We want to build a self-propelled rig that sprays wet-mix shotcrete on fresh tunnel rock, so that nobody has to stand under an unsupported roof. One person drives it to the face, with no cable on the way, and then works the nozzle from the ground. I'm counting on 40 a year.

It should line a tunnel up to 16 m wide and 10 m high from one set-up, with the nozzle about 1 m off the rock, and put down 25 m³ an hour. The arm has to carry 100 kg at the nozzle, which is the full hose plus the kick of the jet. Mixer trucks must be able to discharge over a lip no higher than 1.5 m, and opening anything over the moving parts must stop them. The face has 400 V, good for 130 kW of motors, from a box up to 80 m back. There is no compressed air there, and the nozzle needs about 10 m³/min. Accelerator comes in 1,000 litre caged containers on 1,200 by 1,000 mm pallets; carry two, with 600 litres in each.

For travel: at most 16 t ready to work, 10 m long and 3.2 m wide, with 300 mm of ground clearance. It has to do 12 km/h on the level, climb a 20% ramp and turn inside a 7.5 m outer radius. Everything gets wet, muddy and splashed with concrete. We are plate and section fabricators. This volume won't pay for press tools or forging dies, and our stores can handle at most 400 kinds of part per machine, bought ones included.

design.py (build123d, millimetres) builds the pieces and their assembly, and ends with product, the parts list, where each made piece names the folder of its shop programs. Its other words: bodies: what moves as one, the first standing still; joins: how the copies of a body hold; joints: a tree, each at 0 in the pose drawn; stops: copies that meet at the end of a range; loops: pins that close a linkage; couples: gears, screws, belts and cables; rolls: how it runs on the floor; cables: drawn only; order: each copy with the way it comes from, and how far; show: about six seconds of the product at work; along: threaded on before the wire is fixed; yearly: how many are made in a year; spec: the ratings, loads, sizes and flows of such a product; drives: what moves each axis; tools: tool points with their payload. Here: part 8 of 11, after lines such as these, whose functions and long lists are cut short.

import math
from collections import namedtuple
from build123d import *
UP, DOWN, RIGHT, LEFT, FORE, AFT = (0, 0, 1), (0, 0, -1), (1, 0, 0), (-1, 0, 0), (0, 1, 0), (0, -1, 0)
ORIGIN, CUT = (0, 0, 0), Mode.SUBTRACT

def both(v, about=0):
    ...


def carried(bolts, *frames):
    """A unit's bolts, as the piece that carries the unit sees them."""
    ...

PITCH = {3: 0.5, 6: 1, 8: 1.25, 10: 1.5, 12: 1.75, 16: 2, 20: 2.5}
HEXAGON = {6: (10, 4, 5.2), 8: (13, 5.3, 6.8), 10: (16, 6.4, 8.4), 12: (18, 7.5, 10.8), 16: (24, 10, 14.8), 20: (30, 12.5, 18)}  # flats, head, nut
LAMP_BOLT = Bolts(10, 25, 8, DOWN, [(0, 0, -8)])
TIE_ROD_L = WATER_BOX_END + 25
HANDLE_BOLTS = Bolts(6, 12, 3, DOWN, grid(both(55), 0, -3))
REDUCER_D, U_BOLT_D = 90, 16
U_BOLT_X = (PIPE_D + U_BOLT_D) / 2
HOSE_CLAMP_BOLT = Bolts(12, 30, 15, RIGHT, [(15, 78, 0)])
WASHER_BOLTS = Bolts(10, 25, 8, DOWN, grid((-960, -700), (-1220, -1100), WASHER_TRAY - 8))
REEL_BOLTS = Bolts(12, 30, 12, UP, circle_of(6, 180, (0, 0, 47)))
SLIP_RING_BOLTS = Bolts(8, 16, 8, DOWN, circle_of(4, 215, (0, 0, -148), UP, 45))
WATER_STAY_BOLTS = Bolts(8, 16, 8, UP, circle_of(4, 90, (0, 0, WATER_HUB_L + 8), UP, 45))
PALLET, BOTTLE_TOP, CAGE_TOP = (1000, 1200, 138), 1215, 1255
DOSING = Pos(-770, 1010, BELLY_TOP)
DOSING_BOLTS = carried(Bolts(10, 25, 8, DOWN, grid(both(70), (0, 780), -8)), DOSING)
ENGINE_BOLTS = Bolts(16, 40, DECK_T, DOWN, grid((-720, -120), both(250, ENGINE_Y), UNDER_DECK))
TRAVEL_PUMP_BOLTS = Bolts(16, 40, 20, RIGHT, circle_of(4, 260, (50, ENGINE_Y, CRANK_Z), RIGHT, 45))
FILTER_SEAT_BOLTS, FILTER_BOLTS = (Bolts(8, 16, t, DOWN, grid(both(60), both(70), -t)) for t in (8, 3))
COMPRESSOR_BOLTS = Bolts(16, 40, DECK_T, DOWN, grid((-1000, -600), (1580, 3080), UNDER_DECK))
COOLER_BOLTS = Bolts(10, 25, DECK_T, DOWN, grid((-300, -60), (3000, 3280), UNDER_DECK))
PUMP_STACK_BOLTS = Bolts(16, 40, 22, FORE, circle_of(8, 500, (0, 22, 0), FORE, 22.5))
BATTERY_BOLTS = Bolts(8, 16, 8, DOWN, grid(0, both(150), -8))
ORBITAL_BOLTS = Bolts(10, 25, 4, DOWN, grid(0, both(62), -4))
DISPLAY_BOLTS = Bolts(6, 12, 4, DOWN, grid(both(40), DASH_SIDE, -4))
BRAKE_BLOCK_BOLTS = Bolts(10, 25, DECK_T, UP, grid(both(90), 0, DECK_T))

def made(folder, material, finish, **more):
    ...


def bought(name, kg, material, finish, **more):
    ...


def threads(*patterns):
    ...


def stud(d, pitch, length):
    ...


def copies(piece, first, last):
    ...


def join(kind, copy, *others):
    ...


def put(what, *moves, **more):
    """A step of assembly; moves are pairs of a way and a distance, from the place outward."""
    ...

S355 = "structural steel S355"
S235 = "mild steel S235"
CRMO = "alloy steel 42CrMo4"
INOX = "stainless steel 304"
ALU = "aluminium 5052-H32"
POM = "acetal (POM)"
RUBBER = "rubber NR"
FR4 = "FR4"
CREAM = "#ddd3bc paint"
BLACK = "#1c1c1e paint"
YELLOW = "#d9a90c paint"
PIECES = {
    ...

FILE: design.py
    "Water box rear wall": made("water_box_rear_wall", S355, CREAM),
    "Water box trough": made("water_box_trough", S235, CREAM),
    "Water box front wall": made("water_box_front_wall", S355, CREAM),
    "Tie rod": {"bought": f"ROD M20x{TIE_ROD_L}"},
    "Lock nut M20": bought("flanged lock nut EN 1663 M20, class 8", 0.1, "steel", "zinc steel",
        threads=[{"male": False, "d": 20, "pitch": PITCH[20], "from": ORIGIN, "to": (0, 0, HEXAGON[20][2])}]),
    "Pump drive barrel": bought("hydraulic cylinder 90/56 x 920, front flange, flanged rod end, with stroke-end sensors, 250 bar", 34, "steel", BLACK),
    "Pump drive rod": bought("hydraulic cylinder 90/56 x 920, front flange, flanged rod end, with stroke-end sensors, 250 bar", 26, "steel", "chrome"),
    "Piston body": made("piston_body", S355, "zinc steel"),
    "Piston cup": bought("concrete piston cup DN 200 with guide band, polyurethane", 1.3, "TPU", "#c0281e plastic"),
    "Piston plate": made("piston_plate", S355, "zinc steel"),
    "Piston spacer": made("piston_spacer", S355, "zinc steel"),
    "Agitator shaft": made("agitator_shaft", S355, "steel"),
    "Agitator paddle": made("agitator_paddle", S355, "steel"),
    "Agitator motor": bought("agitator set: hydraulic orbital motor 315 cc, 600 N m, and flange bearing, both sealed, SAE A, with square stub shafts", 13, "cast iron", CREAM),
    "Agitator motor shaft": bought("agitator set: hydraulic orbital motor 315 cc, 600 N m, and flange bearing, both sealed, SAE A, with square stub shafts", 2, "steel", "steel"),
    "Agitator bearing": bought("agitator set: hydraulic orbital motor 315 cc, 600 N m, and flange bearing, both sealed, SAE A, with square stub shafts", 3, "cast iron", CREAM),
    "Funnel back": made("funnel_back", S355, CREAM),
    "Funnel side": made("funnel_side", S355, CREAM),
    "Splash wall": made("splash_wall", S355, CREAM),
    "Hopper rim": made("hopper_rim", S355, CREAM),
    "Hopper band": made("hopper_band", S355, CREAM),
    "Hopper handle": made("hopper_handle", S235, CREAM),
    "Tipping lug": made("tipping_lug", S355, CREAM),
    "Tipping bracket": made("tipping_bracket", S355, CREAM),
    "Spring ear": made("spring_ear", S355, CREAM),
    "Hinge pin": made("hinge_pin", CRMO, "steel"),
    "Rear skirt": made("rear_skirt", RUBBER, "black rubber"),
    "Side skirt": made("side_skirt", RUBBER, "black rubber"),
    "Grate side": made("grate_side", S355, CREAM),
    "Grate cross bar": made("grate_cross_bar", S355, CREAM),
    "Grate bar": made("grate_bar", S235, CREAM),
    "Grate switch": bought("inductive safety switch 24 V, turnable head, 15 mm range, 2 outputs, series inputs, IP69K", 0.2, "PA6", "yellow plastic"),
    "Lid top": made("lid_top", ALU, "aluminium"),
    "Lid side": made("lid_side", ALU, "aluminium"),
    "Gas spring barrel": bought("lockable gas spring 10/24 x 270, 350 N, with 16 mm eyes and release lever; its brake holds 2 kN at any length", 0.4, "steel",
        BLACK),
    "Gas spring rod": bought("lockable gas spring 10/24 x 270, 350 N, with 16 mm eyes and release lever; its brake holds 2 kN at any length", 0.2, "steel",
        "chrome"),
    "Gas spring pin": made("gas_spring_pin", CRMO, "steel"),
    "Hopper spring barrel": bought("gas spring 14/27 x 100, 2100 N, damped both ways, with 16 mm eyes", 0.25, "steel", BLACK),
    "Hopper spring rod": bought("gas spring 14/27 x 100, 2100 N, damped both ways, with 16 mm eyes", 0.3, "steel", "chrome"),
    "Lid handle": bought("bridge handle 110 between M6 inserts", 0.05, "PA6", "black plastic", threads=threads(HANDLE_BOLTS)),
    "Lid bar": made("lid_bar", S235, CREAM),
    "Lid post": made("lid_post", S355, "zinc steel"),
    "Outlet elbow": bought("concrete line bend DN 125, 90 degrees, R 280, 5.5 inch collars, 85 bar", 14, "cast steel", CREAM),
    "Knee bend": bought("concrete line bend DN 125, 40 degrees, R 280, 5.5 inch collars, 85 bar", 9, "cast steel", CREAM),
    "Rising bend": bought("concrete line bend DN 125, 90 degrees, R 380, 5.5 inch collars, 85 bar", 18, "cast steel", CREAM),
    "Cross pipe": made("cross_pipe", S355, CREAM),
    "Side pipe": made("side_pipe", S355, CREAM),
    "Pipe collar": made("pipe_collar", S355, CREAM),
    "Reducer": bought("concrete line reducer DN 125 to 76, 1800 long, with clamping sleeve, 85 bar", 30, "steel", CREAM),
    "Line coupling": bought("lever pipe clamp 5.5 inch with gasket and safety clip, 85 bar", 2.5, "cast steel", CREAM),
    "Line coupling lever half": bought("lever pipe clamp 5.5 inch with gasket and safety clip, 85 bar", 3, "cast steel", CREAM),
    "Hose end": bought("swaged end of a 76 mm concrete hose, 3 inch collar, 85 bar", 3, "steel", "zinc steel"),
    "Hose clamp": bought("half of a two-bolt pipe clamp 3 inch with gasket, 85 bar", 1.3, "cast steel", CREAM,
        threads=threads(carried(HOSE_CLAMP_BOLT, Rot(0, 0, 180)))),
    "Pipe saddle": made("pipe_saddle", S355, CREAM),
    "U-bolt": bought("U-bolt M16 for 140 pipe, DIN 3570", 0.7, "steel", CREAM,
        threads=[{"male": True, "d": U_BOLT_D, "pitch": PITCH[U_BOLT_D], "from": (x, 0, -60), "to": (x, 0, -105)} for x in both(U_BOLT_X)]),
    "Pipe stay": made("pipe_stay", S355, CREAM),
    "Pipe arm": made("pipe_arm", S355, CREAM),
    "Arm lug": made("arm_lug", S355, CREAM),
    "Arm pin": made("arm_pin", CRMO, "steel"),
    "Elbow stay plate": made("elbow_stay_plate", S355, CREAM),
    "Rear wall": made("rear_wall", S235, CREAM),
    "Top rail": made("top_rail", S235, CREAM),
    "Left rail": made("left_rail", S235, CREAM),
    "Grab rail": made("grab_rail", S235, CREAM),
    "Reel guard": made("reel_guard", S235, CREAM),
    "Reel shield": made("reel_shield", S235, CREAM),
    "Lamp bracket": made("lamp_bracket", S355, CREAM),
    "Lamp hood": made("lamp_hood", S235, CREAM),
    "Sensor arm": made("sensor_arm", S235, CREAM),
    "Level sensor": bought("capacitive level sensor 24 V, M18 x 1, flush ceramic face, IP69K", 0.1, "stainless steel 304", "stainless steel", threads=stud(18, 1, 25)),
    "Reversing camera": bought("reversing camera 24 V 3 W, 120 degrees, IP69K", 0.5, "PA6", "black plastic", threads=threads(LAMP_BOLT)),
    "Work lamp": bought("halogen work lamp 24 V 70 W, IP67", 0.6, "aluminium", "black paint", threads=threads(LAMP_BOLT)),
    "Work lamp lens": bought("halogen work lamp 24 V 70 W, IP67", 0.1, "PC", "#dfe6f5 plastic"),
    "Round lamp": bought("round driving lamp 24 V 70 W, IP67", 0.7, "PC", "#dfe6f5 plastic", threads=threads(LAMP_BOLT)),
    "Stop button body": bought("mushroom stop switch M22 with red head and 80 mm yellow collar, 24 V 6 A, 2 NC, IP67", 0.054, "PA6", "yellow plastic",
        threads=[{"male": True, "d": 22, "pitch": 1.5, "from": (0, 0, -13), "to": (0, 0, -0.5)}]),
    "Stop button nut": bought("panel nut M22 x 1.5", 0.004, "PA6", "grey plastic",
        threads=[{"male": False, "d": 22, "pitch": 1.5, "from": (0, 0, -10), "to": (0, 0, -4)}]),
    "Platform": made("platform", S355, CREAM),
    "Tray hanger": made("tray_hanger", S355, CREAM),
    "Washer tray": made("washer_tray", S355, CREAM),
    "Ladder stringer": made("ladder_stringer", S355, CREAM),
    "Water inlet": bought("ball valve 1.5 inch with cam coupling and mounting foot, 20 bar", 2.4, "stainless steel", "stainless steel",
        threads=threads(LAMP_BOLT)),
    "Ladder rung": made("ladder_rung", S355, CREAM),
    "Washer pump": bought("high-pressure washer pump 180 bar, 30 L/min, with hydraulic motor", 24, "aluminium", "#8d97b0 paint",
        threads=threads(WASHER_BOLTS)),
    "Side guard": made("side_guard", S235, CREAM),
    "Step": made("step", S355, CREAM),
    "Step skirt": made("step_skirt", S235, CREAM),
    "Edge bar": made("edge_bar", S235, CREAM),
    "Step hanger": made("step_hanger", S355, CREAM),
    "Right guide arm": made("right_guide_arm", S355, CREAM),
    "Left guide arm": made("left_guide_arm", S355, CREAM),
    "Guide shelf": made("guide_shelf", S355, CREAM),
    "Guide back": made("guide_back", S355, CREAM),
    "Guide side": made("guide_side", S355, CREAM),
    "Guide roller": made("guide_roller", POM, "#e9e8dc plastic"),
    "Roller bolt": bought("hexagon bolt ISO 4014 M16 x 350, 8.8", 0.58, "steel", "zinc steel",
        threads=[{"male": True, "d": 16, "pitch": 2, "from": (0, 0, -322), "to": (0, 0, -350)}]),
    "Lock nut M16": {"bought": "ISO7040 M16"},
    "Reel plate": made("reel_plate", S355, CREAM),
    "Reel box cover": made("reel_box_cover", S235, CREAM),
    "Reel box side": made("reel_box_side", S355, CREAM),
    "Reel drive": bought("hollow reel drive: orbital motor 100 cc, planetary gearbox 6:1, brake, 900 N m", 42, "cast iron", BLACK,
        threads=threads(SLIP_RING_BOLTS)),
    "Reel drive output": bought("hollow reel drive: orbital motor 100 cc, planetary gearbox 6:1, brake, 900 N m", 16, "steel", "steel",
        threads=[*threads(REEL_BOLTS), {"male": False, "d": 60, "pitch": 2, "from": (0, 0, -110), "to": (0, 0, -80)}]),
    "Slip ring": bought("slip ring 3 + PE, 690 V 315 A, IP65", 9, "aluminium", "grey paint"),
    "Slip ring rotor": bought("slip ring 3 + PE, 690 V 315 A, IP65", 5, "brass", "brass",
        threads=[{"male": True, "d": 60, "pitch": 2, "from": (0, 0, -110), "to": (0, 0, -85)}]),
    "Reel hub": made("reel_hub", S355, YELLOW),
    "Reel spoke": made("reel_spoke", S235, YELLOW),
    "Reel rim": made("reel_rim", S235, YELLOW),
    "Reel drum": made("reel_drum", S235, YELLOW),
    "Mains cable": bought("trailing cable 3 x 95 + 3 x 16 mm2, 100 m, 400 V", 480, "rubber", "#e0b010 plastic"),
    "Water reel star": made("water_reel_star", S235, CREAM),
    "Water reel rim": made("water_reel_rim", S235, CREAM),
    "Water reel drum": made("water_reel_drum", S235, CREAM),
    "Water hub": bought("hose reel hub with water swivel 3/4 inch and friction brake", 2, "steel", CREAM, threads=threads(WATER_STAY_BOLTS)),
    "Water hub rotor": bought("hose reel hub with water swivel 3/4 inch and friction brake", 1.3, "steel", "zinc steel"),
    "Water reel stay": made("water_reel_stay", S355, CREAM),
    "Water reel bracket": made("water_reel_bracket", S355, CREAM),
    "Water hose": bought("water hose 25 mm, 50 m, 20 bar", 26, "rubber", "#0f3b30 plastic"),
    "Container bottle": bought("caged container 1000 L, with 600 L of accelerator", 850, "HDPE", "#b9c0d8 plastic",
        threads=[{"male": False, "d": 150, "pitch": 7, "from": (0, 0, BOTTLE_TOP + 30), "to": (0, 0, BOTTLE_TOP)}]),
    "Container cage": bought("caged container 1000 L, with 600 L of accelerator", 40, "steel", "zinc steel"),
    "Heating jacket": bought("container heating jacket 230 V, 2 x 1000 W, with thermostat and thermal cut-out", 14, "fabric", "#6e7692 plastic"),
    "Mixer": bought("container mixer 230 V 0.37 kW, on a DN 150 screw cap", 22, "aluminium", "#33466e paint",
        threads=[{"male": True, "d": 150, "pitch": 7, "from": ORIGIN, "to": (0, 0, -25)}]),
    "Container stop": made("container_stop", S355, CREAM),
    "Hold-down bar": made("hold_down_bar", S355, CREAM),
    "Dosing pump": bought("progressive-cavity dosing pump 0.5-16 L/min, 12 bar, with orbital motor and flowmeter", 48, "stainless steel",
        "#33466e paint", threads=threads(carried(DOSING_BOLTS, DOSING.inverse()))),
    "Engine": bought("four-cylinder turbo diesel 74.9 kW with radiator, silencer, 24 V 55 A alternator and rubber mounts", 450, "cast iron",
        "grey paint", threads=threads(ENGINE_BOLTS, TRAVEL_PUMP_BOLTS)),
    "Travel pump": bought("hydrostatic axial piston pump 78 cc, 400 bar, with 24 V proportional control, and steering and brake pump", 55, "cast iron", BLACK),
    "Hood wall": made("hood_wall", S235, CREAM),
    "Hood grille": made("hood_grille", S235, CREAM),
    "Hood door": made("hood_door", S235, CREAM),
    "Hood bulkhead": made("hood_bulkhead", S235, CREAM),
    "Pump hood": made("pump_hood", S235, CREAM),
    "Hatch": made("hatch", S235, CREAM),
    "Pump hood end": made("pump_hood_end", S235, CREAM),
    "Engine rail": made("engine_rail", S235, CREAM),
    "Air filter": bought("dry air filter 12 m3/min with cyclone cap", 7, "PP", "black plastic", threads=threads(FILTER_BOLTS)),
    "Compressor": bought("screw compressor module 400 V 75 kW, 12 m3/min at 7 bar, on isolators", 1050, "steel", "#c9c4b0 paint",
        threads=threads(COMPRESSOR_BOLTS)),
    "Oil cooler": bought("oil cooler 25 kW with 24 V 200 W fan", 60, "aluminium", CREAM, threads=threads(COOLER_BOLTS)),
    "Power pack motor": bought("three-phase motor IEC 250 M, 400 V 55 kW, 3000 rpm, foot and flange FF500", 370, "cast iron", "#1f4f73 paint"),
    "Pump stack": bought("load-sensing piston pumps 115, 110 and 30 L/min and gear pump 24 L/min, 250 bar, with a common 52 kW power limiter, bell housing FF500 and 3 inch suction pipe",
        135, "cast iron", CREAM, threads=threads(PUMP_STACK_BOLTS)),
    "Oil tank floor": made("oil_tank_floor", INOX, "stainless steel"),
    "Oil tank shell": made("oil_tank_shell", INOX, "stainless steel"),
    "Tank valve": bought("weld-on elbow 3 inch with butterfly valve, drain cock and 76 hose tail", 4, "stainless steel 304", "stainless steel"),
    "Return filter": bought("in-line return filter 400 L/min, 10 micron, with bypass and clogging gauge", 6, "aluminium", BLACK),
    "Oil tank end": made("oil_tank_end", INOX, "stainless steel"),
    "Small tank floor": made("small_tank_floor", INOX, "stainless steel"),
    "Small tank shell": made("small_tank_shell", INOX, "stainless steel"),
    "Small tank end": made("small_tank_end", INOX, "stainless steel"),
    "Tank cock": bought("weld-on elbow G 1 with three-piece ball cock and hose union, for diesel and oil", 0.9, "stainless steel 304", "stainless steel"),
    "Filler neck": bought("weld-on filler neck M60 x 2 with screw cap, dipstick and 10 micron breather", 0.45, "stainless steel", "stainless steel"),
    "Battery": bought("starter battery 12 V 115 Ah in a steel tray", 30, "PP", "black plastic", threads=threads(BATTERY_BOLTS)),
    "Battery isolator": bought("battery post clamp with master switch and 250 A fuse, 24 V", 0.3, "brass", "red plastic"),
    "Grommet": bought("open grommet for a 100 hole, EPDM", 0.02, "rubber", "black rubber"),
    "Cable gland": bought("multi-cable membrane gland 100 x 190 with strain relief, EPDM, IP66", 0.5, "rubber EPDM", "black rubber"),
    "Cabinet floor": made("cabinet_floor", S235, CREAM),
    "Cabinet shell": made("cabinet_shell", S235, CREAM),
    "Cabinet gear plate": made("cabinet_gear_plate", S235, CREAM),
    "Cabinet front": made("cabinet_front", S235, CREAM),
    "Cabinet roof": made("cabinet_roof", S235, CREAM),
    "Seal seat": made("seal_seat", S235, CREAM),
    "Door seal": bought("self-adhesive EPDM foam seal 12 x 9", 0.05, "foam", "black rubber"),
    "Cabinet door": made("cabinet_door", S235, CREAM),
    "Cabinet cover": made("cabinet_cover", S235, CREAM),
    "Main breaker": bought("circuit breaker 400 V 250 A with earth-leakage relay and phase monitor", 7, "PA6", "grey plastic"),
    "Isolator handle": bought("door-coupling rotary handle with door interlock and gasket, lockable, IP66", 0.15, "PA6", "red plastic"),
    "Motor starter": bought("soft starter 400 V 145 A with line contactor, 24 V coil, and overload relay", 9, "PA6", "grey plastic"),
    "Power supply": bought("transformer 400 to 230 V 3 kVA, and three-phase supply 400 to 24 V 80 A, with fuses and isolator", 33, "steel", "grey paint"),
    "Controller": bought("mobile machine controller 24 V, 24 valve outputs of 3 A, CAN, IP67", 1.2, "aluminium", "black paint"),
    "Board pillar": bought("hexagon standoff M3 x 10, male and female", 0.002, "brass", "brass",
        threads=[{"male": True, "d": 3, "pitch": 0.5, "from": ORIGIN, "to": (0, 0, -6)}, {"male": False, "d": 3, "pitch": 0.5, "from": (0, 0, 10), "to": (0, 0, 3)}]),
    "Stop board": made("stop_board", FR4, "green"),
    "Cab post": made("cab_post", S355, CREAM),
    "Cab short post": made("cab_short_post", S355, CREAM),
    "Cab leaning post": made("cab_leaning_post", S355, CREAM),
    "Roof beam": made("roof_beam", S355, CREAM),
    "Cab tie": made("cab_tie", S355, CREAM),
    "Roof": made("roof", S355, CREAM),
    "Cab panel": made("cab_panel", S235, CREAM),
    "Cab rear panel": made("cab_rear_panel", S235, CREAM),
    "Dash": made("dash", S235, CREAM),
    "Steering unit": bought("hydrostatic steering unit 160 cc with column, wheel and 24 V column switch: forward-neutral-reverse lever, parking brake knob and start key", 7, "cast iron", BLACK, threads=threads(ORBITAL_BOLTS)),
    "Steering wheel": bought("hydrostatic steering unit 160 cc with column, wheel and 24 V column switch: forward-neutral-reverse lever, parking brake knob and start key", 2, "PP", "black plastic"),
    "Display": bought("colour display 7 inch, 24 V, CAN, IP66", 1, "PC", "black plastic", threads=threads(DISPLAY_BOLTS)),
    "Pedal unit": bought("pedal unit: brake pedal on a dual-circuit power brake valve, 80 bar, and travel pedal with two Hall sensors, 24 V; both spring back", 6, "cast iron", BLACK),
    "Brake block": bought("accumulator charging valve with two 0.75 L accumulators and 24 V parking brake valve, 150 bar", 14, "steel", BLACK,
        threads=threads(BRAKE_BLOCK_BOLTS)),
    "Remote control": bought("cable remote control 24 V, CAN, with two three-axis joysticks, pump, air and dosing switches and a wired stop button, IP65", 2.8, "PA6", "grey plastic"),
    "Seat": bought("suspension seat with belt", 28, "steel", "black plastic"),
    "Lamp hoop": made("lamp_hoop", S235, CREAM),
    "Lamp tab": made("lamp_tab", S355, CREAM),
    "Beacon seat": made("beacon_seat", S355, CREAM),
    "Beacon cage": made("beacon_cage", S235, CREAM),
    "Beacon": bought("amber beacon 24 V 20 W, IP67", 0.9, "PC", "#f07d0a plastic", threads=threads(LAMP_BOLT)),
    "Bolt M10x25": {"bought": "ISO4017 M10x25"},
    "Bolt M16x40": {"bought": "ISO4017 M16x40"},
    "Bolt M20x50": {"bought": "ISO4017 M20x50"},
    "Bolt M20x80": {"bought": "ISO4017 M20x80"},
    "Bolt M12x30": {"bought": "ISO4017 M12x30"},
    "Bolt M16x80": {"bought": "ISO4017 M16x80"},
    "Bolt M6x18": {"bought": "ISO4017 M6x18"},
    "Bolt M8x16": {"bought": "ISO4017 M8x16"},
    "Bolt M6x12": {"bought": "ISO4017 M6x12"},
    "Bolt M10x40": bought("hexagon flange bolt EN 1665 M10 x 40, 8.8", 0.037, "steel", "zinc steel", threads=stud(10, 1.5, 40)),
    "Grease nipple": bought("grease nipple DIN 71412 A, M10", 0.006, "steel", "zinc steel", threads=stud(10, 1.5, 5.5)),
}
LEAVES = ["Cabinet door-1", "Cabinet door-2", "Hood door-1", "Side door-1"]
LATCHES = [[f"Latch stud-{k}", f"Latch lever-{k}"] for k in range(1, 9)]
BODIES = {
    "frame": ["Frame rail-1"],
    "left leg": ["Leg beam-1", "Leg plate-1", "Leg housing-1", "Leg cap-1", "Leg cap-3", "Leg slide rod-1", "Leg rod pin-1", "Circlip 25-3",
        "Jack barrel-1", *copies("Bolt M16x40", 1, 4), *copies("Slide pad", 9, 12), *copies("Pad shim", 9, 12), *copies("Pad screw", 17, 24),
        *copies("Shim ring 25", 3, 5)],
    "right leg": ["Leg beam-2", "Leg plate-2", "Leg housing-2", "Leg cap-2", "Leg cap-4", "Leg slide rod-2", "Leg rod pin-2", "Circlip 25-4",
        "Jack barrel-2", *copies("Bolt M16x40", 5, 8), *copies("Slide pad", 13, 16), *copies("Pad shim", 13, 16), *copies("Pad screw", 25, 32),
        *copies("Shim ring 25", 6, 8)],
    "left foot": ["Jack rod-1", "Foot-1", "Bolt M16x40-9"],
    "right foot": ["Jack rod-2", "Foot-2", "Bolt M16x40-10"],
    "rear axle": ["Axle housing-1"],
    "rear left knuckle": ["Axle knuckle-1"],
    "front right knuckle": ["Axle knuckle-2"],
    "rear right knuckle": ["Axle steering knuckle-1"],
    "front left knuckle": ["Axle steering knuckle-2"],
    "rear left wheel": ["Axle hub-1", "Wheel rim-1", "Tyre-1", *copies("Wheel nut", 1, 10)],
    "rear right wheel": ["Axle hub-2", "Wheel rim-2", "Tyre-2", *copies("Wheel nut", 11, 20)],
    "front right wheel": ["Axle hub-3", "Wheel rim-3", "Tyre-3", *copies("Wheel nut", 21, 30)],
    "front left wheel": ["Axle hub-4", "Wheel rim-4", "Tyre-4", *copies("Wheel nut", 31, 40)],
    "rear half shafts": ["Axle half shafts-1"],
    "front half shafts": ["Axle half shafts-2"],
    "drive line": [*copies("Axle pinion", 1, 2), "Drop box output-1", *copies("Propeller shaft", 1, 2), *copies("Bolt M12x30", 1, 16)],
    "rear track rod": ["Axle track rod-1"],
    "front track rod": ["Axle track rod-2"],
    "rear steering barrel": ["Axle cylinder barrel-1"],
    "front steering barrel": ["Axle cylinder barrel-2"],
    "left lock barrel": ["Axle cylinder barrel-3"],
    "right lock barrel": ["Axle cylinder barrel-4"],
    "rear steering rod": ["Axle cylinder rod-1"],
    "front steering rod": ["Axle cylinder rod-2"],
    "left lock rod": ["Axle cylinder rod-3"],
    "right lock rod": ["Axle cylinder rod-4"],
    "travel rotor": ["Drop box input-1", "Travel motor shaft-1"],
    "column": ["Slewing ring outer-1", "Column base-1", *copies("Column cheek", 1, 2), "Column back-1", "Column front-1",
        *copies("Column rib", 1, 4), *copies("Pin boss", 1, 4), *copies("Slew drive", 1, 2), *copies("Bolt M20x50", 17, 40),
        *copies("Bolt M12x30", 17, 28), *copies("Column pin", 1, 2), *copies("Circlip 60", 1, 2), "Levelling pin-2", "Circlip 40-4",
        *copies("Pin stop", 2, 4), *copies("Grease nipple", 2, 6), "Rotary union-1", *copies("Bolt M12x30", 73, 78)],
    "main boom": [*copies("Pin boss", 5, 6), "Outer boom-1", *copies("Boom lug", 1, 2), *copies("Pivot boss", 1, 2), *copies("Pivot bush", 1, 2),
        *copies("Mouth collar", 1, 2), "Boom tail plate-1", "Lamp bar-3", *copies("Lamp plate", 1, 2), *copies("Hose guide", 1, 4),
        *copies("Eye lug", 1, 3), *copies("Slide pad", 17, 22), *copies("Bolt M6x18", 1, 12), "Reach barrel-1", "Levelling pin-1", "Circlip 40-3",
        "Circlip 40-5", "Boom pin-1", "Circlip 60-3", "Levelling pin-3", *copies("Boom lamp", 1, 4), *copies("Bolt M8x16", 1, 8),
        *copies("Hose end", 3, 4), *copies("Hose clamp", 5, 6), *copies("Bolt M12x30", 61, 62),
        *copies("Pin stop", 5, 6), *copies("Grease nipple", 7, 9), *copies("Pad shim", 17, 22), "Inclination sensor-2", *copies("Bolt M6x12", 1, 2),
        *copies("Anchor boss", 5, 8), "Pin stop-10", "Grease nipple-1"],
    "head": [*copies("Pin boss", 7, 8), *copies("Head cheek", 1, 2), "Boom tail plate-2", "Head table-1", "Head valve plate-1", "Boom pin-2",
        "Circlip 60-4", "Levelling pin-4", "Circlip 40-6", "Valve bank-1", *copies("Bolt M10x25", 17, 20), "Head junction box-1",
        *copies("Bolt M8x16", 9, 12), "Inclination sensor-1", *copies("Bolt M6x12", 3, 4), "Turntable case-1", *copies("Bolt M16x40", 19, 26),
        *copies("Anchor boss", 3, 4), *copies("Pin stop", 7, 8), *copies("Grease nipple", 10, 12)],
    "left pinion": ["Slew pinion-1"],
    "right pinion": ["Slew pinion-2"],
    "inner boom": [*copies("Pivot boss", 3, 4), *copies("Pivot bush", 3, 4), "Inner boom-1", *copies("Tip lug", 1, 2), *copies("Slide pad", 1, 4),
        *copies("Pad screw", 1, 8), "Reach rod-1", *copies("Inner boom pin", 1, 2), *copies("Circlip 40", 1, 2), *copies("Hose end", 5, 6),
        *copies("Hose clamp", 7, 8), *copies("Bolt M12x30", 63, 64), *copies("Anchor boss", 1, 2), "Pin stop-9", *copies("Pad shim", 1, 4),
        *copies("Shim ring 40", 1, 2)],
    "lance": [*copies("Slide pad", 5, 8), *copies("Pad screw", 9, 16), "Lance-1", "Lance flange-1", "Lance rod-1", "Lance pin-1", "Circlip 25-8",
        "Rotary actuator-1", *copies("Bolt M12x30", 37, 42), *copies("Pad shim", 5, 8), *copies("Shim ring 25", 9, 11)],
    "cradle": [*copies("Slide pad", 23, 30), *copies("Boom lamp", 5, 6), "Turntable ring-1", "Cradle base-1", *copies("Cradle skirt", 1, 2),
        "Cradle tube-1", "Cradle collar-1", *copies("Clevis lug", 1, 2), "Lamp yoke-1", "Lamp roof-1", "Signal lamp-1", "Bolt M10x25-21",
        *copies("Bolt M8x16", 13, 16), *copies("Bolt M12x30", 29, 36), *copies("Bolt M6x12", 5, 20), "Beam barrel-1", "Clevis pin-1", "Pin stop-11", "Grease nipple-15", "Circlip 25-5",
        *copies("Pad shim", 23, 30)],
    "beam": [*copies("Slide pad", 31, 34), *copies("Clevis lug", 3, 4), "Beam-1", "Beam tail plate-1", *copies("Bolt M6x12", 21, 28), "Beam rod-1",
        "Lance barrel-1", "Clevis pin-2", "Pin stop-12", "Grease nipple-16", *copies("Circlip 25", 6, 7), "Leg rod pin-3", *copies("Hose end", 7, 8), *copies("Hose clamp", 9, 10),
        *copies("Bolt M12x30", 65, 66), *copies("Pad shim", 31, 34), *copies("Shim ring 25", 12, 17)],
    "head barrel": ["Head barrel-1"],
    "head rod": ["Head rod-1"],
    "lift barrel": ["Lift barrel-1"],
    "lift rod": ["Lift rod-1"],
    "levelling barrel": ["Levelling barrel-1"],
    "levelling rod": ["Levelling rod-1"],
    "wrist": ["Rotary actuator-2", "Rotary actuator output-1", "Wrist flange-1", "Wrist cheek-1", *copies("Bolt M10x25", 22, 27),
        *copies("Bolt M12x30", 43, 48)],
    "nozzle holder": ["Rotary actuator output-2", "Holder plate-1", "Wobble shelf-1", "Gimbal post-1", *copies("Bolt M10x25", 28, 33),
        "Circlip 25-9", "Wobble motor-1", *copies("Bolt M8x16", 17, 18)],
    "gimbal": ["Gimbal block-1", *copies("Shoulder screw", 1, 2)],
    "nozzle": [*copies("Yoke strap", 1, 2), "Yoke tail-1", "Nozzle collar-1", "Ball stud-1", "Nozzle body-1", "Injection ring-1", "Nozzle tip-1", *copies("Bolt M10x40", 1, 4), "Hose end-2", *copies("Hose clamp", 3, 4), *copies("Bolt M12x30", 59, 60),
        *copies("Nozzle O-ring", 1, 2), *copies("Inlet valve", 1, 2), "Bolt M6x18-29"],
    "wobble crank": ["Ball socket-1", "Wobble motor shaft-1", "Wobble crank-1", *copies("Bolt M6x12", 29, 30)],
    "upper hopper": ["Hopper flange-2", "Funnel back-1", *copies("Funnel side", 1, 2), "Splash wall-1", "Hopper rim-1", "Hopper band-1", "Hopper handle-1", *copies("Tipping lug", 2, 3), "Rear skirt-1", *copies("Side skirt", 1, 2),
        *copies("Bolt M8x16", 19, 29), *copies("Eye lug", 7, 8), *copies("Hinge pin", 5, 6), *copies("Circlip 16", 5, 6), "Grate switch-1",
        *copies("Bolt M6x12", 34, 35),
        "Lamp tab-1", *copies("Spring ear", 1, 2), *copies("Gas spring pin", 5, 6), *copies("Circlip 16", 12, 13)],
    "S-tube": ["S-tube-1", "S-tube arm-1", "Wear ring seat-1", "S-tube journal-1", "Thrust ring-1", "Wear ring-1", "Valve shaft-1", *copies("Crank plate", 1, 2), "Crank hub-1", *copies("Shaft nut", 1, 2),
        *copies("Clevis pin", 7, 8), *copies("Circlip 25", 14, 15), *copies("Pin stop", 17, 18), *copies("Grease nipple", 21, 22)],
    "left swing barrel": ["Swing barrel-1"],
    "right swing barrel": ["Swing barrel-2"],
    "left swing rod": ["Swing rod-1"],
    "right swing rod": ["Swing rod-2"],
    "left piston": ["Pump drive rod-1", "Piston body-1", "Piston cup-1", "Piston plate-1", *copies("Bolt M10x25", 38, 41),
        "Piston spacer-1", *copies("Bolt M10x40", 5, 8)],
    "right piston": ["Pump drive rod-2", "Piston body-2", "Piston cup-2", "Piston plate-2", *copies("Bolt M10x25", 42, 45),
        "Piston spacer-2", *copies("Bolt M10x40", 9, 12)],
    "clean-out door": ["Clean-out door-1", "Clean-out gasket-1", "Clean-out lever-1", "Tipping lug-1", "Clean-out grip-1"],
    "lock pin": ["Lock pin-1"],
    "left hopper spring barrel": ["Hopper spring barrel-1"],
    "left hopper spring rod": ["Hopper spring rod-1"],
    "right hopper spring barrel": ["Hopper spring barrel-2"],
    "right hopper spring rod": ["Hopper spring rod-2"],
    "mains door": ["Cabinet door-1", *copies("Hinge socket", 1, 2), "Isolator handle-2", *copies("Bolt M6x12", 40, 41)],
    "starter door": ["Cabinet door-2", *copies("Hinge socket", 3, 4), "Isolator handle-3", *copies("Bolt M6x12", 42, 43)],
    "hood door": ["Hood door-1", *copies("Hinge socket", 5, 6)],
    "side door": ["Side door-1", *copies("Hinge socket", 7, 8)],
    **{f"latch {k}": [turn] for k, (_, turn) in enumerate(LATCHES, 1)},
    "agitator": ["Agitator shaft-1", *copies("Agitator paddle", 1, 4), "Agitator motor shaft-1", "Agitator motor shaft-2"],
    "grate": [*copies("Grate side", 1, 2), *copies("Grate cross bar", 1, 3), *copies("Grate bar", 1, 17)],
    "lid": ["Lid top-1", *copies("Lid side", 1, 2), "Gas spring pin-2", "Circlip 16-14", "Lid handle-1", *copies("Bolt M6x12", 36, 37), *copies("Bolt M6x12", 58, 63), "Lid bar-1",
        *copies("Lid post", 1, 2), *copies("Bolt M8x16", 30, 31)],
    "gas spring barrel": ["Gas spring barrel-1"],
    "gas spring rod": ["Gas spring rod-1"],
    "roller 1": ["Guide roller-1"],
    "roller 2": ["Guide roller-2"],
    "roller 3": ["Guide roller-3"],
    "roller 4": ["Guide roller-4"],
    "roller 5": ["Guide roller-5"],
    "roller 6": ["Guide roller-6"],
    "roller 7": ["Guide roller-7"],
    "roller 8": ["Guide roller-8"],
    "cable reel": ["Reel drive output-1", "Slip ring rotor-1", *copies("Reel hub", 1, 2), *copies("Bolt M12x30", 67, 72),
        *copies("Reel spoke", 1, 24), *copies("Reel rim", 1, 2), "Reel drum-1", "Mains cable-1"],
    "water reel": [*copies("Water reel star", 1, 2), *copies("Water reel rim", 1, 2), "Water reel drum-1", *copies("Water hub rotor", 1, 2),
        *copies("Bolt M6x18", 30, 41), "Water hose-1"],
    "steering wheel": ["Steering wheel-1"],
}
JOINS = [  # welds are MAG fillets; TIG on stainless steel and aluminium
    *join("weld", "Frame rail-1", *copies("Cross member", 1, 3), *copies("Deck bearer", 1, 7), "Tail rail-1", *copies("Belly hanger", 1, 3),
          "Slew riser-1", "Nose plate-1", "Towing lug-1", "Leg tube-1", "Axle pedestal-1", "Axle pedestal-3", *copies("Rocker cross plate", 1, 2),
          "Drop box plate-1", "Pump web-1"),
    *join("weld", "Frame rail-2", *copies("Cross member", 1, 3), *copies("Deck bearer", 1, 7), "Tail rail-2", *copies("Belly hanger", 4, 6),
          "Slew riser-2", "Nose plate-1", "Towing lug-2", "Leg tube-1", "Axle pedestal-2", "Axle pedestal-4", *copies("Rocker cross plate", 1, 2),
          "Drop box plate-1", "Pump web-2"),
    *join("weld", "Deck bearer-1", *copies("Deck edge", 1, 2), *copies("Tail rail", 1, 2), "Rear post-2", "Rear post-4", "Rear deck-1"),
    *join("weld", "Deck bearer-2", *copies("Deck edge", 1, 2), "Rear deck-1"),
    *join("weld", "Deck bearer-3", *copies("Deck edge", 1, 2), "Rear deck-1", "Middle deck-1"),
    *join("weld", "Deck bearer-4", *copies("Deck edge", 1, 2), "Middle deck-1"),
    *join("weld", "Deck bearer-5", *copies("Deck edge", 1, 2), "Middle deck-1", "Front deck-1"),
    *join("weld", "Deck bearer-6", *copies("Deck edge", 1, 2), "Front deck-1"),
    *join("weld", "Deck bearer-7", *copies("Deck edge", 1, 2), "Front deck-1"),
    *join("weld", "Deck edge-1", "Rear post-2", *copies("Front post", 1, 2), *copies("Arch gusset", 5, 6), "Rear deck-1", "Middle deck-1",
          "Front deck-1"),
    *join("weld", "Deck edge-2", "Rear post-4", *copies("Front post", 3, 4), *copies("Arch gusset", 7, 8), "Rear deck-1", "Middle deck-1",
          "Front deck-1"),
    *join("weld", "Tail rail-1", *copies("Container beam", 1, 2), "Tail beam-1", "Pump web-1", *copies("Clevis lug", 9, 10), "Rear wall-1",
          "Roof beam-3", "Platform-1"),
    *join("weld", "Tail rail-2", *copies("Container beam", 1, 2), "Tail beam-1", "Pump web-2", *copies("Clevis lug", 11, 12), "Roof beam-4",
          "Reel box cover-1"),
    *join("weld", "Container beam-1", *copies("Lamp bar", 1, 2), "Rear post-1", "Rear post-3", "Arch gusset-2", "Arch gusset-4",
          "Reel guard-1", "Container stop-1", "Container stop-3"),
    *join("weld", "Container beam-2", *copies("Lamp bar", 1, 2), "Rear post-2", "Rear post-4", "Arch gusset-1", "Arch gusset-3",
          "Container stop-2", "Container stop-4"),
    *join("weld", "Container beam-1", "Edge bar-3", "Edge bar-5", *copies("Apron tab", 5, 6)),
    *join("weld", "Container beam-2", "Edge bar-4", "Edge bar-6", *copies("Apron tab", 7, 8)),
    *join("weld", "Lamp bar-1", *copies("Apron tab", 9, 10)),
    *join("weld", "Lamp bar-2", *copies("Apron tab", 11, 12)),
    *join("weld", "Rear post-1", "Arch gusset-2", "Rear post-5"),
    *join("weld", "Rear post-2", "Tail rail-3", "Arch gusset-1", "Rear deck-1", "Pipe stay-2"),
    *join("weld", "Rear post-3", "Arch gusset-4", "Side guard-1"),
    *join("weld", "Rear post-4", "Tail rail-4", "Arch gusset-3", *copies("Apron tab", 1, 2), "Rear deck-1"),
    *join("weld", "Front post-1", "Tail rail-3", "Arch gusset-6", "Pipe stay-3"),
    *join("weld", "Front post-2", "Arch gusset-5"),
    *join("weld", "Front post-3", "Tail rail-4", "Arch gusset-8", *copies("Apron tab", 3, 4)),
    *join("weld", "Front post-4", "Arch gusset-7"),
    *join("weld", "Tail rail-3", *copies("Cab tie", 1, 3), "Side step-1"),
    *join("weld", "Tail rail-4", *copies("Cab tie", 4, 6)),
    *join("weld", "Belly hanger-1", "Cab tie-1"),
    *join("weld", "Belly hanger-2", "Cab tie-2"),
    *join("weld", "Belly hanger-3", "Cab tie-3"),
    *join("weld", "Belly hanger-4", "Cab tie-4"),
    *join("weld", "Belly hanger-5", "Cab tie-5"),
    *join("weld", "Belly hanger-6", "Cab tie-6"),
    *join("weld", "Cab tie-1", "Service tray-1"),
    *join("weld", "Cab tie-2", "Service tray-1"),
    *join("weld", "Cab tie-3", "Service tray-1"),
    *join("weld", "Cab tie-5", "Power pack tray-1"),
    *join("weld", "Cab tie-6", "Power pack tray-1"),
    *join("weld", "Frame rail-2", *copies("Belly hanger", 8, 9)),
    *join("weld", "Cab tie-13", "Belly hanger-8", "Tail rail-4", "Power pack tray-1"),
    *join("weld", "Cab tie-14", "Belly hanger-9", "Tail rail-4", "Power pack tray-1"),
    *join("weld", "Rear deck-1", "Middle deck-1", "Cab short post-1"),
    *join("weld", "Middle deck-1", "Front deck-1", "Grab rail-2", *copies("Cab post", 1, 2), *copies("Cab short post", 2, 3),
          "Cab rear panel-1"),
    *join("weld", "Front deck-1", "Engine rail-1"),
    *join("weld", "Tail beam-1", "Left rail-1", "Reel shield-1", "Rear post-5", "Reel plate-1", "Reel box side-1", "Water reel stay-1"),
    *join("weld", "Slew riser-1", *copies("Cross member", 4, 5), "Slew base-1", "Nose plate-1"),
    *join("weld", "Slew riser-2", *copies("Cross member", 4, 5), "Slew base-1", "Nose plate-1"),
    *join("weld", "Cross member-4", "Slew base-1"),
    *join("weld", "Cross member-5", "Slew base-1"),
    *join("weld", "Nose plate-1", *copies("Head lamp guard", 1, 2)),
    *join("weld", "Towing lug-1", "Leg tube-1"),
    *join("weld", "Towing lug-2", "Leg tube-1"),
    *join("weld", "Leg beam-1", "Leg plate-1"),
    *join("weld", "Leg beam-2", "Leg plate-2"),
    *join("weld", "Leg plate-1", "Leg housing-1"),
    *join("weld", "Leg plate-2", "Leg housing-2"),
    *join("weld", "Leg housing-1", "Leg cap-1", "Leg cap-3"),
    *join("weld", "Leg housing-2", "Leg cap-2", "Leg cap-4"),
    *join("weld", "Axle pedestal-1", "Axle seat-1"),
    *join("weld", "Axle pedestal-2", "Axle seat-2"),
    *join("weld", "Rocker bracket-1", "Rocker boss-1"),
    *join("weld", "Rocker bracket-2", "Rocker boss-2"),
    *join("weld", "Column base-1", *copies("Column cheek", 1, 2), "Column back-1", "Column front-1", *copies("Column rib", 1, 4)),
    *join("weld", "Column cheek-1", "Column back-1", "Column front-1", *copies("Column rib", 3, 4), "Pin boss-1", "Pin boss-3"),
    *join("weld", "Column cheek-2", "Column back-1", "Column front-1", *copies("Column rib", 1, 2), "Pin boss-2", "Pin boss-4"),
    *join("weld", "Pin boss-5", "Boom lug-1"),
    *join("weld", "Pin boss-6", "Boom lug-2"),
    *join("weld", "Pin boss-7", "Head cheek-1"),
    *join("weld", "Pin boss-8", "Head cheek-2"),
    *join("weld", "Outer boom-1", *copies("Boom lug", 1, 2), *copies("Mouth collar", 1, 2), "Boom tail plate-1", "Lamp bar-3",
          *copies("Hose guide", 1, 4), *copies("Eye lug", 1, 3)),
    *join("weld", "Boom lug-1", "Pivot boss-1"),
    *join("weld", "Boom lug-2", "Pivot boss-2"),
    *join("weld", "Pivot boss-3", "Tip lug-1"),
    *join("weld", "Pivot boss-4", "Tip lug-2"),
    *join("weld", "Lamp bar-3", *copies("Lamp plate", 1, 2)),
    *join("weld", "Inner boom-1", *copies("Tip lug", 1, 2)),
    *join("weld", "Head cheek-1", "Boom tail plate-2", "Head table-1"),
    *join("weld", "Head cheek-2", "Boom tail plate-2", "Head table-1", "Head valve plate-1"),
    *join("weld", "Boom tail plate-2", "Head table-1"),
    *join("weld", "Cradle base-1", *copies("Cradle skirt", 1, 2)),
    *join("weld", "Cradle skirt-1", "Cradle tube-1"),
    *join("weld", "Cradle skirt-2", "Cradle tube-1"),
    *join("weld", "Cradle tube-1", "Cradle collar-1", "Lamp yoke-1"),
    *join("weld", "Cradle collar-1", *copies("Clevis lug", 1, 2)),
    *join("weld", "Clevis lug-3", "Beam tail plate-1"),
    *join("weld", "Clevis lug-4", "Beam tail plate-1"),
    *join("weld", "Lamp yoke-1", "Lamp roof-1"),
    *join("weld", "Beam-1", "Beam tail plate-1"),
    *join("weld", "Lance-1", "Lance flange-1"),
    *join("weld", "Wrist flange-1", "Wrist cheek-1"),
    *join("weld", "Holder plate-1", "Wobble shelf-1", "Gimbal post-1"),
    *join("weld", "Yoke strap-1", "Yoke tail-1", "Nozzle collar-1"),
    *join("weld", "Yoke strap-2", "Yoke tail-1", "Nozzle collar-1"),
    *join("weld", "Pump web-1", "Pump hanger-1", *copies("Tray hanger", 3, 4)),
    *join("weld", "Pump web-2", "Pump hanger-2", "Reel guard-1"),

    *join("weld", "Swing yoke-1", "Hopper front wall-1", *copies("Clevis lug", 5, 8)),
    *[[f"Pin stop-{k}", f"Clevis lug-{lug}", "weld"] for k, lug in enumerate((2, 3, 10, 11, 5, 8), 11)],
    *join("weld", "Crank plate-2", *copies("Pin stop", 17, 18)),
    *join("weld", "Hopper front wall-1", "Hopper left side-1", "Hopper right side-1", "Hopper floor-1", "Hopper flange-1",
          *copies("Barrel seat", 1, 2)),
    *join("weld", "Hopper left side-1", "Hopper floor-1", "Hopper rear wall-1", "Hopper flange-1", "Agitator pad-1"),
    *join("weld", "Hopper right side-1", "Hopper floor-1", "Hopper rear wall-1", "Hopper flange-1", "Agitator pad-2"),
    *join("weld", "Hopper floor-1", "Hopper rear wall-1"),
    *join("weld", "Hopper rear wall-1", "Hopper flange-1", *copies("Tipping bracket", 1, 2), *copies("Arm lug", 1, 2), "Right guide arm-1"),
    *join("weld", "Hopper flange-2", "Funnel back-1", *copies("Funnel side", 1, 2), "Splash wall-1", *copies("Tipping lug", 2, 3)),
    *join("weld", "Pin stop-2", "Pin boss-1"),
    *join("weld", "Pin stop-3", "Pin boss-3"),
    *join("weld", "Pin stop-4", "Column cheek-1"),
    *join("weld", "Pin stop-5", "Pin boss-5"),
    *join("weld", "Pin stop-6", "Anchor boss-5"),
    *join("weld", "Pin stop-7", "Pin boss-7"),
    *join("weld", "Pin stop-8", "Anchor boss-3"),
    *join("weld", "Pin stop-9", "Inner boom-1"),
    *join("weld", "Pin stop-10", "Anchor boss-7"),
    *join("weld", "Boom lug-1", "Anchor boss-5"),
    *join("weld", "Boom lug-2", "Anchor boss-6"),
    *join("weld", "Outer boom-1", *copies("Anchor boss", 7, 8)),
    *join("weld", "Head cheek-1", "Anchor boss-3"),
    *join("weld", "Head cheek-2", "Anchor boss-4"),
    *join("weld", "Inner boom-1", *copies("Anchor boss", 1, 2)),
    *join("weld", "Slew base-1", "Axle pedestal-5"),
    *join("weld", "Leg tube-1", *copies("Leg tube collar", 1, 4)),
    *join("weld", "Barrel seat-3", "Water box rear wall-1"),
    *join("weld", "Barrel seat-4", "Water box rear wall-1"),
    *join("weld", "Clean-out door-1", "Clean-out lever-1", "Tipping lug-1"),
    *join("weld", "Hopper floor-1", *copies("Eye lug", 4, 5)),
    *join("weld", "Hopper rear wall-1", "Eye lug-6"),
    *join("weld", "Clean-out lever-1", "Clean-out grip-1"),
    *join("weld", "Hopper flange-1", *copies("Tipping lug", 4, 5)),
    *join("weld", "Hopper flange-2", *copies("Spring ear", 1, 2), "Lamp tab-1"),
    *join("weld", "S-tube-1", "S-tube arm-1", "S-tube journal-1"),
    *join("weld", "S-tube arm-1", "Wear ring seat-1"),
    *join("weld", "Crank plate-1", "Crank hub-1"),
    *join("weld", "Crank plate-2", "Crank hub-1"),
    *join("weld", "Outlet housing-1", "Outlet flange-1"),
    *join("weld", "Outlet flange-1", "Elbow stay plate-1"),
    *join("weld", "Water box rear wall-1", "Water box trough-1"),
    *join("weld", "Water box trough-1", "Water box front wall-1"),
    *join("weld", "Agitator shaft-1", *copies("Agitator paddle", 1, 4)),
    *join("weld", "Funnel back-1", *copies("Funnel side", 1, 2), "Hopper rim-1"),
    *join("weld", "Funnel side-1", "Splash wall-1", "Hopper rim-1"),
    *join("weld", "Funnel side-2", "Splash wall-1", "Hopper rim-1"),
    *join("weld", "Splash wall-1", "Hopper rim-1", "Hopper band-1"),
    *join("weld", "Hopper rim-1", "Hopper band-1", "Hopper handle-1", *copies("Eye lug", 7, 8)),
    *join("weld", "Grate side-1", *copies("Grate cross bar", 1, 3)),
    *join("weld", "Grate side-2", *copies("Grate cross bar", 1, 3)),
    *join("weld", "Grate cross bar-1", *copies("Grate bar", 1, 17)),
    *join("weld", "Grate cross bar-2", *copies("Grate bar", 1, 17)),
    *join("weld", "Grate cross bar-3", *copies("Grate bar", 1, 17)),
    *join("weld", "Eye lug-9", "Rear wall-1"),
    *join("weld", "Eye lug-10", "Reel box cover-1"),
    *join("weld", "Lid top-1", *copies("Lid side", 1, 2)),
    *join("weld", "Eye lug-11", "Reel box cover-1"),
    *join("weld", "Cross pipe-1", *copies("Pipe collar", 1, 2)),
    *join("weld", "Side pipe-1", *copies("Pipe collar", 3, 4)),
    *join("weld", "Pipe saddle-1", "Pipe stay-1"),
    *join("weld", "Pipe saddle-2", "Pipe stay-2"),
    *join("weld", "Pipe saddle-4", "Pipe stay-3"),
    *join("weld", "Pipe saddle-3", "Pipe arm-1"),
    *join("weld", "Pipe stay-1", "Tray hanger-1", "Ladder stringer-1"),
    *join("weld", "Pipe arm-1", "Left guide arm-1"),
    *join("weld", "Belly hanger-7", "Elbow stay plate-1"),
    *join("weld", "Rear wall-1", "Roof beam-3", "Top rail-1", "Water reel bracket-1"),
    *join("weld", "Roof beam-4", "Reel box cover-1"),
    *join("weld", "Top rail-1", *copies("Lamp bracket", 1, 2), "Sensor arm-1"),
    *join("weld", "Grab rail-1", "Platform-1"),
    *join("weld", "Lamp bracket-1", "Lamp hood-1"),
    *join("weld", "Lamp bracket-2", "Lamp hood-2"),
    *join("weld", "Rear post-5", "Platform-1", *copies("Tray hanger", 1, 2)),
    *join("weld", "Tray hanger-1", "Tray hanger-5", "Ladder stringer-1"),
    *join("weld", "Tray hanger-2", "Tray hanger-6", "Ladder stringer-2"),
    *join("weld", "Tray hanger-3", "Tray hanger-5"),
    *join("weld", "Tray hanger-4", "Tray hanger-6"),
    *join("weld", "Tray hanger-5", "Washer tray-1"),
    *join("weld", "Tray hanger-6", "Washer tray-1"),
    *join("weld", "Ladder stringer-1", *copies("Ladder rung", 1, 3)),
    *join("weld", "Ladder stringer-2", *copies("Ladder rung", 1, 3)),
    *join("weld", "Step-1", "Step skirt-1", "Edge bar-1", "Step hanger-1"),
    *join("weld", "Step skirt-1", "Edge bar-1"),
    *join("weld", "Edge bar-2", "Step-1", "Step skirt-1", "Guide side-1"),
    *join("weld", "Guide side-1", "Step-1"),
    *join("weld", "Step hanger-1", "Right guide arm-1"),
    *join("weld", "Right guide arm-1", "Guide shelf-3"),
    *join("weld", "Left guide arm-1", "Guide shelf-1"),
    *join("weld", "Guide shelf-1", "Guide back-1", *copies("Guide side", 2, 3)),
    *join("weld", "Guide shelf-2", "Guide back-1", *copies("Guide side", 2, 3)),
    *join("weld", "Guide shelf-3", "Guide back-2", *copies("Guide side", 4, 5)),
    *join("weld", "Guide shelf-4", "Guide back-2", *copies("Guide side", 4, 5)),
    *join("weld", "Guide back-1", *copies("Guide side", 2, 3)),
    *join("weld", "Guide back-2", *copies("Guide side", 4, 5)),
    *join("weld", "Reel plate-1", "Reel box cover-1"),
    *join("weld", "Reel box cover-1", "Reel box side-1"),
    *join("weld", "Reel hub-1", *copies("Reel spoke", 1, 12)),
    *join("weld", "Reel hub-2", *copies("Reel spoke", 13, 24)),
    *join("weld", "Reel spoke-1", "Reel rim-1", "Reel drum-1"),
    *join("weld", "Reel spoke-2", "Reel rim-1", "Reel drum-1"),
    *join("weld", "Reel spoke-3", "Reel rim-1", "Reel drum-1"),
    *join("weld", "Reel spoke-4", "Reel rim-1", "Reel drum-1"),
    *join("weld", "Reel spoke-5", "Reel rim-1", "Reel drum-1"),
    *join("weld", "Reel spoke-6", "Reel rim-1", "Reel drum-1"),
    *join("weld", "Reel spoke-7", "Reel rim-1", "Reel drum-1"),
    *join("weld", "Reel spoke-8", "Reel rim-1", "Reel drum-1"),
    *join("weld", "Reel spoke-9", "Reel rim-1", "Reel drum-1"),
    *join("weld", "Reel spoke-10", "Reel rim-1", "Reel drum-1"),
    *join("weld", "Reel spoke-11", "Reel rim-1", "Reel drum-1"),
    *join("weld", "Reel spoke-12", "Reel rim-1", "Reel drum-1"),
    *join("weld", "Reel spoke-13", "Reel rim-2", "Reel drum-1"),
    *join("weld", "Reel spoke-14", "Reel rim-2", "Reel drum-1"),
    *join("weld", "Reel spoke-15", "Reel rim-2", "Reel drum-1"),
    *join("weld", "Reel spoke-16", "Reel rim-2", "Reel drum-1"),
    *join("weld", "Reel spoke-17", "Reel rim-2", "Reel drum-1"),
    *join("weld", "Reel spoke-18", "Reel rim-2", "Reel drum-1"),
    *join("weld", "Reel spoke-19", "Reel rim-2", "Reel drum-1"),
    *join("weld", "Reel spoke-20", "Reel rim-2", "Reel drum-1"),
    *join("weld", "Reel spoke-21", "Reel rim-2", "Reel drum-1"),
    *join("weld", "Reel spoke-22", "Reel rim-2", "Reel drum-1"),
    *join("weld", "Reel spoke-23", "Reel rim-2", "Reel drum-1"),
    *join("weld", "Reel spoke-24", "Reel rim-2", "Reel drum-1"),
    *join("weld", "Water reel star-1", "Water reel rim-1", "Water reel drum-1"),
    *join("weld", "Water reel star-2", "Water reel rim-2", "Water reel drum-1"),
    *join("weld", "Hood wall-1", "Hood wall-2", "Hood grille-1", "Hood bulkhead-1"),
    *join("weld", "Hood wall-2", "Hood grille-1", "Hood bulkhead-1"),
    *join("weld", "Hood wall-2", "Hood door-2"),
    *join("weld", "Hood bulkhead-1", "Pump hood-1", *copies("Pump hood end", 1, 2)),
    *join("weld", "Pump hood-1", *copies("Pump hood end", 1, 2)),
    *join("weld", "Cab short post-1", "Beacon seat-1"),
    *join("weld", "Pump hood-1", *copies("Apron tab", 15, 18)),
    *join("weld", "Hood wall-1", *copies("Apron tab", 13, 14), *copies("Hinge post", 5, 6)),
    *join("weld", "Side apron-1", *copies("Hinge post", 7, 8), "Pin stop-1"),
    *[weld for k, leaf in enumerate(LEAVES, 1) for weld in join("weld", leaf, *copies("Hinge socket", 2 * k - 1, 2 * k))],
    *join("weld", "Oil tank floor-1", "Oil tank shell-1", "Oil tank end-1", "Oil tank end-2"),
    *join("weld", "Oil tank shell-1", "Oil tank end-1", "Oil tank end-2", "Filler neck-1"),
    *join("weld", "Small tank end-1", "Oil tank floor-1"),
    *join("weld", "Oil tank end-1", "Tank valve-1"),
    *join("weld", "Oil tank end-2", "Tank valve-2"),
    *join("weld", "Small tank floor-1", "Small tank shell-1", *copies("Small tank end", 2, 3)),
    *join("weld", "Small tank floor-2", "Small tank shell-2", *copies("Small tank end", 4, 5)),
    *join("weld", "Small tank shell-1", *copies("Small tank end", 2, 3), "Filler neck-2"),
    *join("weld", "Small tank shell-2", *copies("Small tank end", 4, 5), "Filler neck-3"),
    *[[f"Tank cock-{k}", f"Small tank end-{k + 1}", "weld"] for k in range(1, 5)],
    *join("weld", "Cabinet floor-1", "Cabinet shell-1", "Cabinet gear plate-1", "Cabinet front-1"),
    *join("weld", "Cabinet floor-2", "Cabinet shell-2", "Cabinet gear plate-2", "Cabinet front-2"),
    *join("weld", "Cabinet floor-3", "Cabinet shell-3", "Cabinet gear plate-3", "Cabinet front-3"),
    *join("weld", "Cabinet floor-4", "Cabinet shell-4", "Cabinet gear plate-4", "Cabinet front-4"),
    *join("weld", "Cabinet shell-1", "Cabinet front-1", "Cabinet roof-1"),
    *join("weld", "Cabinet shell-2", "Cabinet front-2", "Cabinet roof-2"),
    *join("weld", "Cabinet shell-3", "Cabinet front-3", "Cabinet roof-3"),
    *join("weld", "Cabinet shell-4", "Cabinet front-4", "Cabinet roof-4"),
    *join("weld", "Cabinet gear plate-1", "Cabinet roof-1"),
    *join("weld", "Cabinet gear plate-2", "Cabinet roof-2"),
    *join("weld", "Cabinet gear plate-3", "Cabinet roof-3"),
    *join("weld", "Cabinet gear plate-4", "Cabinet roof-4"),
    *join("weld", "Cabinet front-1", "Cabinet roof-1", "Seal seat-1", *copies("Hinge post", 1, 2)),
    *join("weld", "Cabinet front-2", "Cabinet roof-2", "Seal seat-2", *copies("Hinge post", 3, 4)),
    *join("weld", "Cabinet front-3", "Cabinet roof-3", "Seal seat-3"),
    *join("weld", "Cabinet front-4", "Cabinet roof-4", "Seal seat-4"),
    *join("weld", "Cab post-1", "Roof beam-1", "Cab tie-9", "Cab panel-1", "Cab rear panel-1"),
    *join("weld", "Cab post-2", "Roof beam-2", "Cab tie-9", "Cab panel-1"),
    *join("weld", "Cab short post-2", "Cab leaning post-1", "Cab tie-10", "Cab panel-2", "Cab rear panel-1"),
    *join("weld", "Cab short post-3", "Cab leaning post-2", "Cab tie-10", "Cab panel-2"),
    *join("weld", "Cab leaning post-1", "Roof beam-1"),
    *join("weld", "Cab leaning post-2", "Roof beam-2"),
    *join("weld", "Roof beam-1", "Cab tie-8", "Roof-1"),
    *join("weld", "Roof beam-2", "Cab tie-8", "Roof-1"),
    *join("weld", "Cab tie-7", "Roof-1"),
    *join("weld", "Cab tie-8", "Roof-1"),
    *join("weld", "Cab tie-9", "Cab panel-1"),
    *join("weld", "Cab tie-10", "Cab panel-2"),
    *join("weld", "Cab tie-11", *copies("Cab post", 1, 2), "Cab panel-1"),
    *join("weld", "Cab post-1", *copies("Apron tab", 19, 20)),
    *join("weld", "Cab post-2", *copies("Apron tab", 21, 22), "Hopper handle-2"),
    *join("weld", "Cab tie-12", *copies("Cab short post", 2, 3), "Cab panel-2"),
    *join("weld", "Cab short post-2", *copies("Apron tab", 25, 26)),
    *join("weld", "Cab short post-3", *copies("Apron tab", 23, 24)),
    *join("weld", "Cab tie-7", *copies("Cab post", 1, 2)),
    *join("weld", "Roof-1", "Lamp hoop-1"),
    *join("weld", "Cab panel-2", "Dash-1"),
    *join("weld", "Lamp hoop-1", *copies("Lamp tab", 2, 3), "Beacon seat-2"),
    *join("weld", "Beacon seat-2", *copies("Beacon cage", 1, 2)),
    *join("press", "Rocker bush-1", "Rocker boss-1"),
    *join("press", "Rocker bush-2", "Rocker boss-2"),
    *join("press", "Pivot bush-1", "Pivot boss-1"),
    *join("press", "Pivot bush-2", "Pivot boss-2"),
    *join("press", "Pivot bush-3", "Pivot boss-3"),
    *join("press", "Pivot bush-4", "Pivot boss-4"),
    *join("press", "Ball socket-1", "Wobble crank-1"),
    *join("press", "Shaft bearing-1", *copies("Shaft seal", 1, 2)),
    *join("press", "Rocker bush-3", "Outlet housing-1"),
    *join("clamp", "Line coupling-1", "Outlet housing-1", "Outlet elbow-1"),
    *join("clamp", "Line coupling-2", "Outlet elbow-1", "Pipe collar-1"),
    *join("clamp", "Line coupling-3", "Knee bend-1", "Pipe collar-2"),
    *join("clamp", "Line coupling-4", "Knee bend-1", "Rising bend-1"),
    *join("clamp", "Line coupling-5", "Rising bend-1", "Pipe collar-3"),
    *join("clamp", "Line coupling-6", "Pipe collar-4", "Reducer-1"),
    *join("clamp", "Line coupling lever half-1", "Outlet housing-1", "Outlet elbow-1"),
    *join("clamp", "Line coupling lever half-2", "Outlet elbow-1", "Pipe collar-1"),
    *join("clamp", "Line coupling lever half-3", "Knee bend-1", "Pipe collar-2"),
    *join("clamp", "Line coupling lever half-4", "Knee bend-1", "Rising bend-1"),
    *join("clamp", "Line coupling lever half-5", "Rising bend-1", "Pipe collar-3"),
    *join("clamp", "Line coupling lever half-6", "Pipe collar-4", "Reducer-1"),
    *join("rests", "Container cage-1", *copies("Container beam", 1, 2)),
    *join("rests", "Container cage-2", *copies("Container beam", 1, 2)),
    *join("rests", "Heating jacket-1", "Container cage-1"),
    *join("clamp", "Battery isolator-1", "Battery-1"),
    *join("press", "Grommet-1", "Middle deck-1"),
    *join("press", "Grommet-2", "Rear deck-1"),
    *join("press", "Grommet-3", "Rear deck-1"),
    *join("press", "Grommet-4", "Rear deck-1"),
    *join("press", "Grommet-5", "Rear deck-1"),
    *join("press", "Grommet-6", "Middle deck-1"),
    *join("press", "Grommet-7", "Front deck-1"),
    *join("glue", "Door seal-1", "Seal seat-1"),
    *join("glue", "Door seal-2", "Seal seat-2"),
    *join("glue", "Door seal-3", "Seal seat-3"),
    *join("glue", "Door seal-4", "Seal seat-4"),
    *join("glue", "Clean-out gasket-1", "Clean-out door-1"),
    *join("snap", "Remote control-1", "Engine rail-1"),
    *join("press", "Cable gland-1", "Cabinet floor-1"),
    *join("press", "Cable gland-2", "Cabinet floor-2"),
    *join("press", "Cable gland-3", "Cabinet floor-3"),
    *join("press", "Cable gland-4", "Cabinet floor-4"),
]
ORDER = [
    {"group": "frame weldment", "steps": [
        put(["Frame rail-1"]),
        put(["Cross member-1"], UP, 200),
        put(["Frame rail-2"], UP, 290),
        put([*copies("Cross member", 2, 3)], UP, 200),
        put([*copies("Deck bearer", 1, 7)], UP, 20),
        put([*copies("Deck edge", 1, 2)], UP, 60),
        put([*copies("Tail rail", 1, 2)], UP, 60),
        put([*copies("Container beam", 1, 2)], UP, 20),
        put([*copies("Lamp bar", 1, 2)], UP, 70),
        put([*copies("Rear post", 1, 2)], LEFT, 120),
        put([*copies("Rear post", 3, 4)], RIGHT, 120),
        put([*copies("Front post", 1, 2)], LEFT, 120),
        put([*copies("Front post", 3, 4)], RIGHT, 120),
        put([*copies("Tail rail", 3, 4)], RIGHT, 2300),
        put([*copies("Arch gusset", 1, 2)], LEFT, 40),
        put([*copies("Arch gusset", 3, 4)], RIGHT, 40),
        put([*copies("Arch gusset", 5, 6)], LEFT, 30),
        put([*copies("Arch gusset", 7, 8)], RIGHT, 30),
        put([*copies("Belly hanger", 1, 6), *copies("Belly hanger", 8, 9)], FORE, 4400),
        put([*copies("Cab tie", 1, 6), *copies("Cab tie", 13, 14)], FORE, 3610),
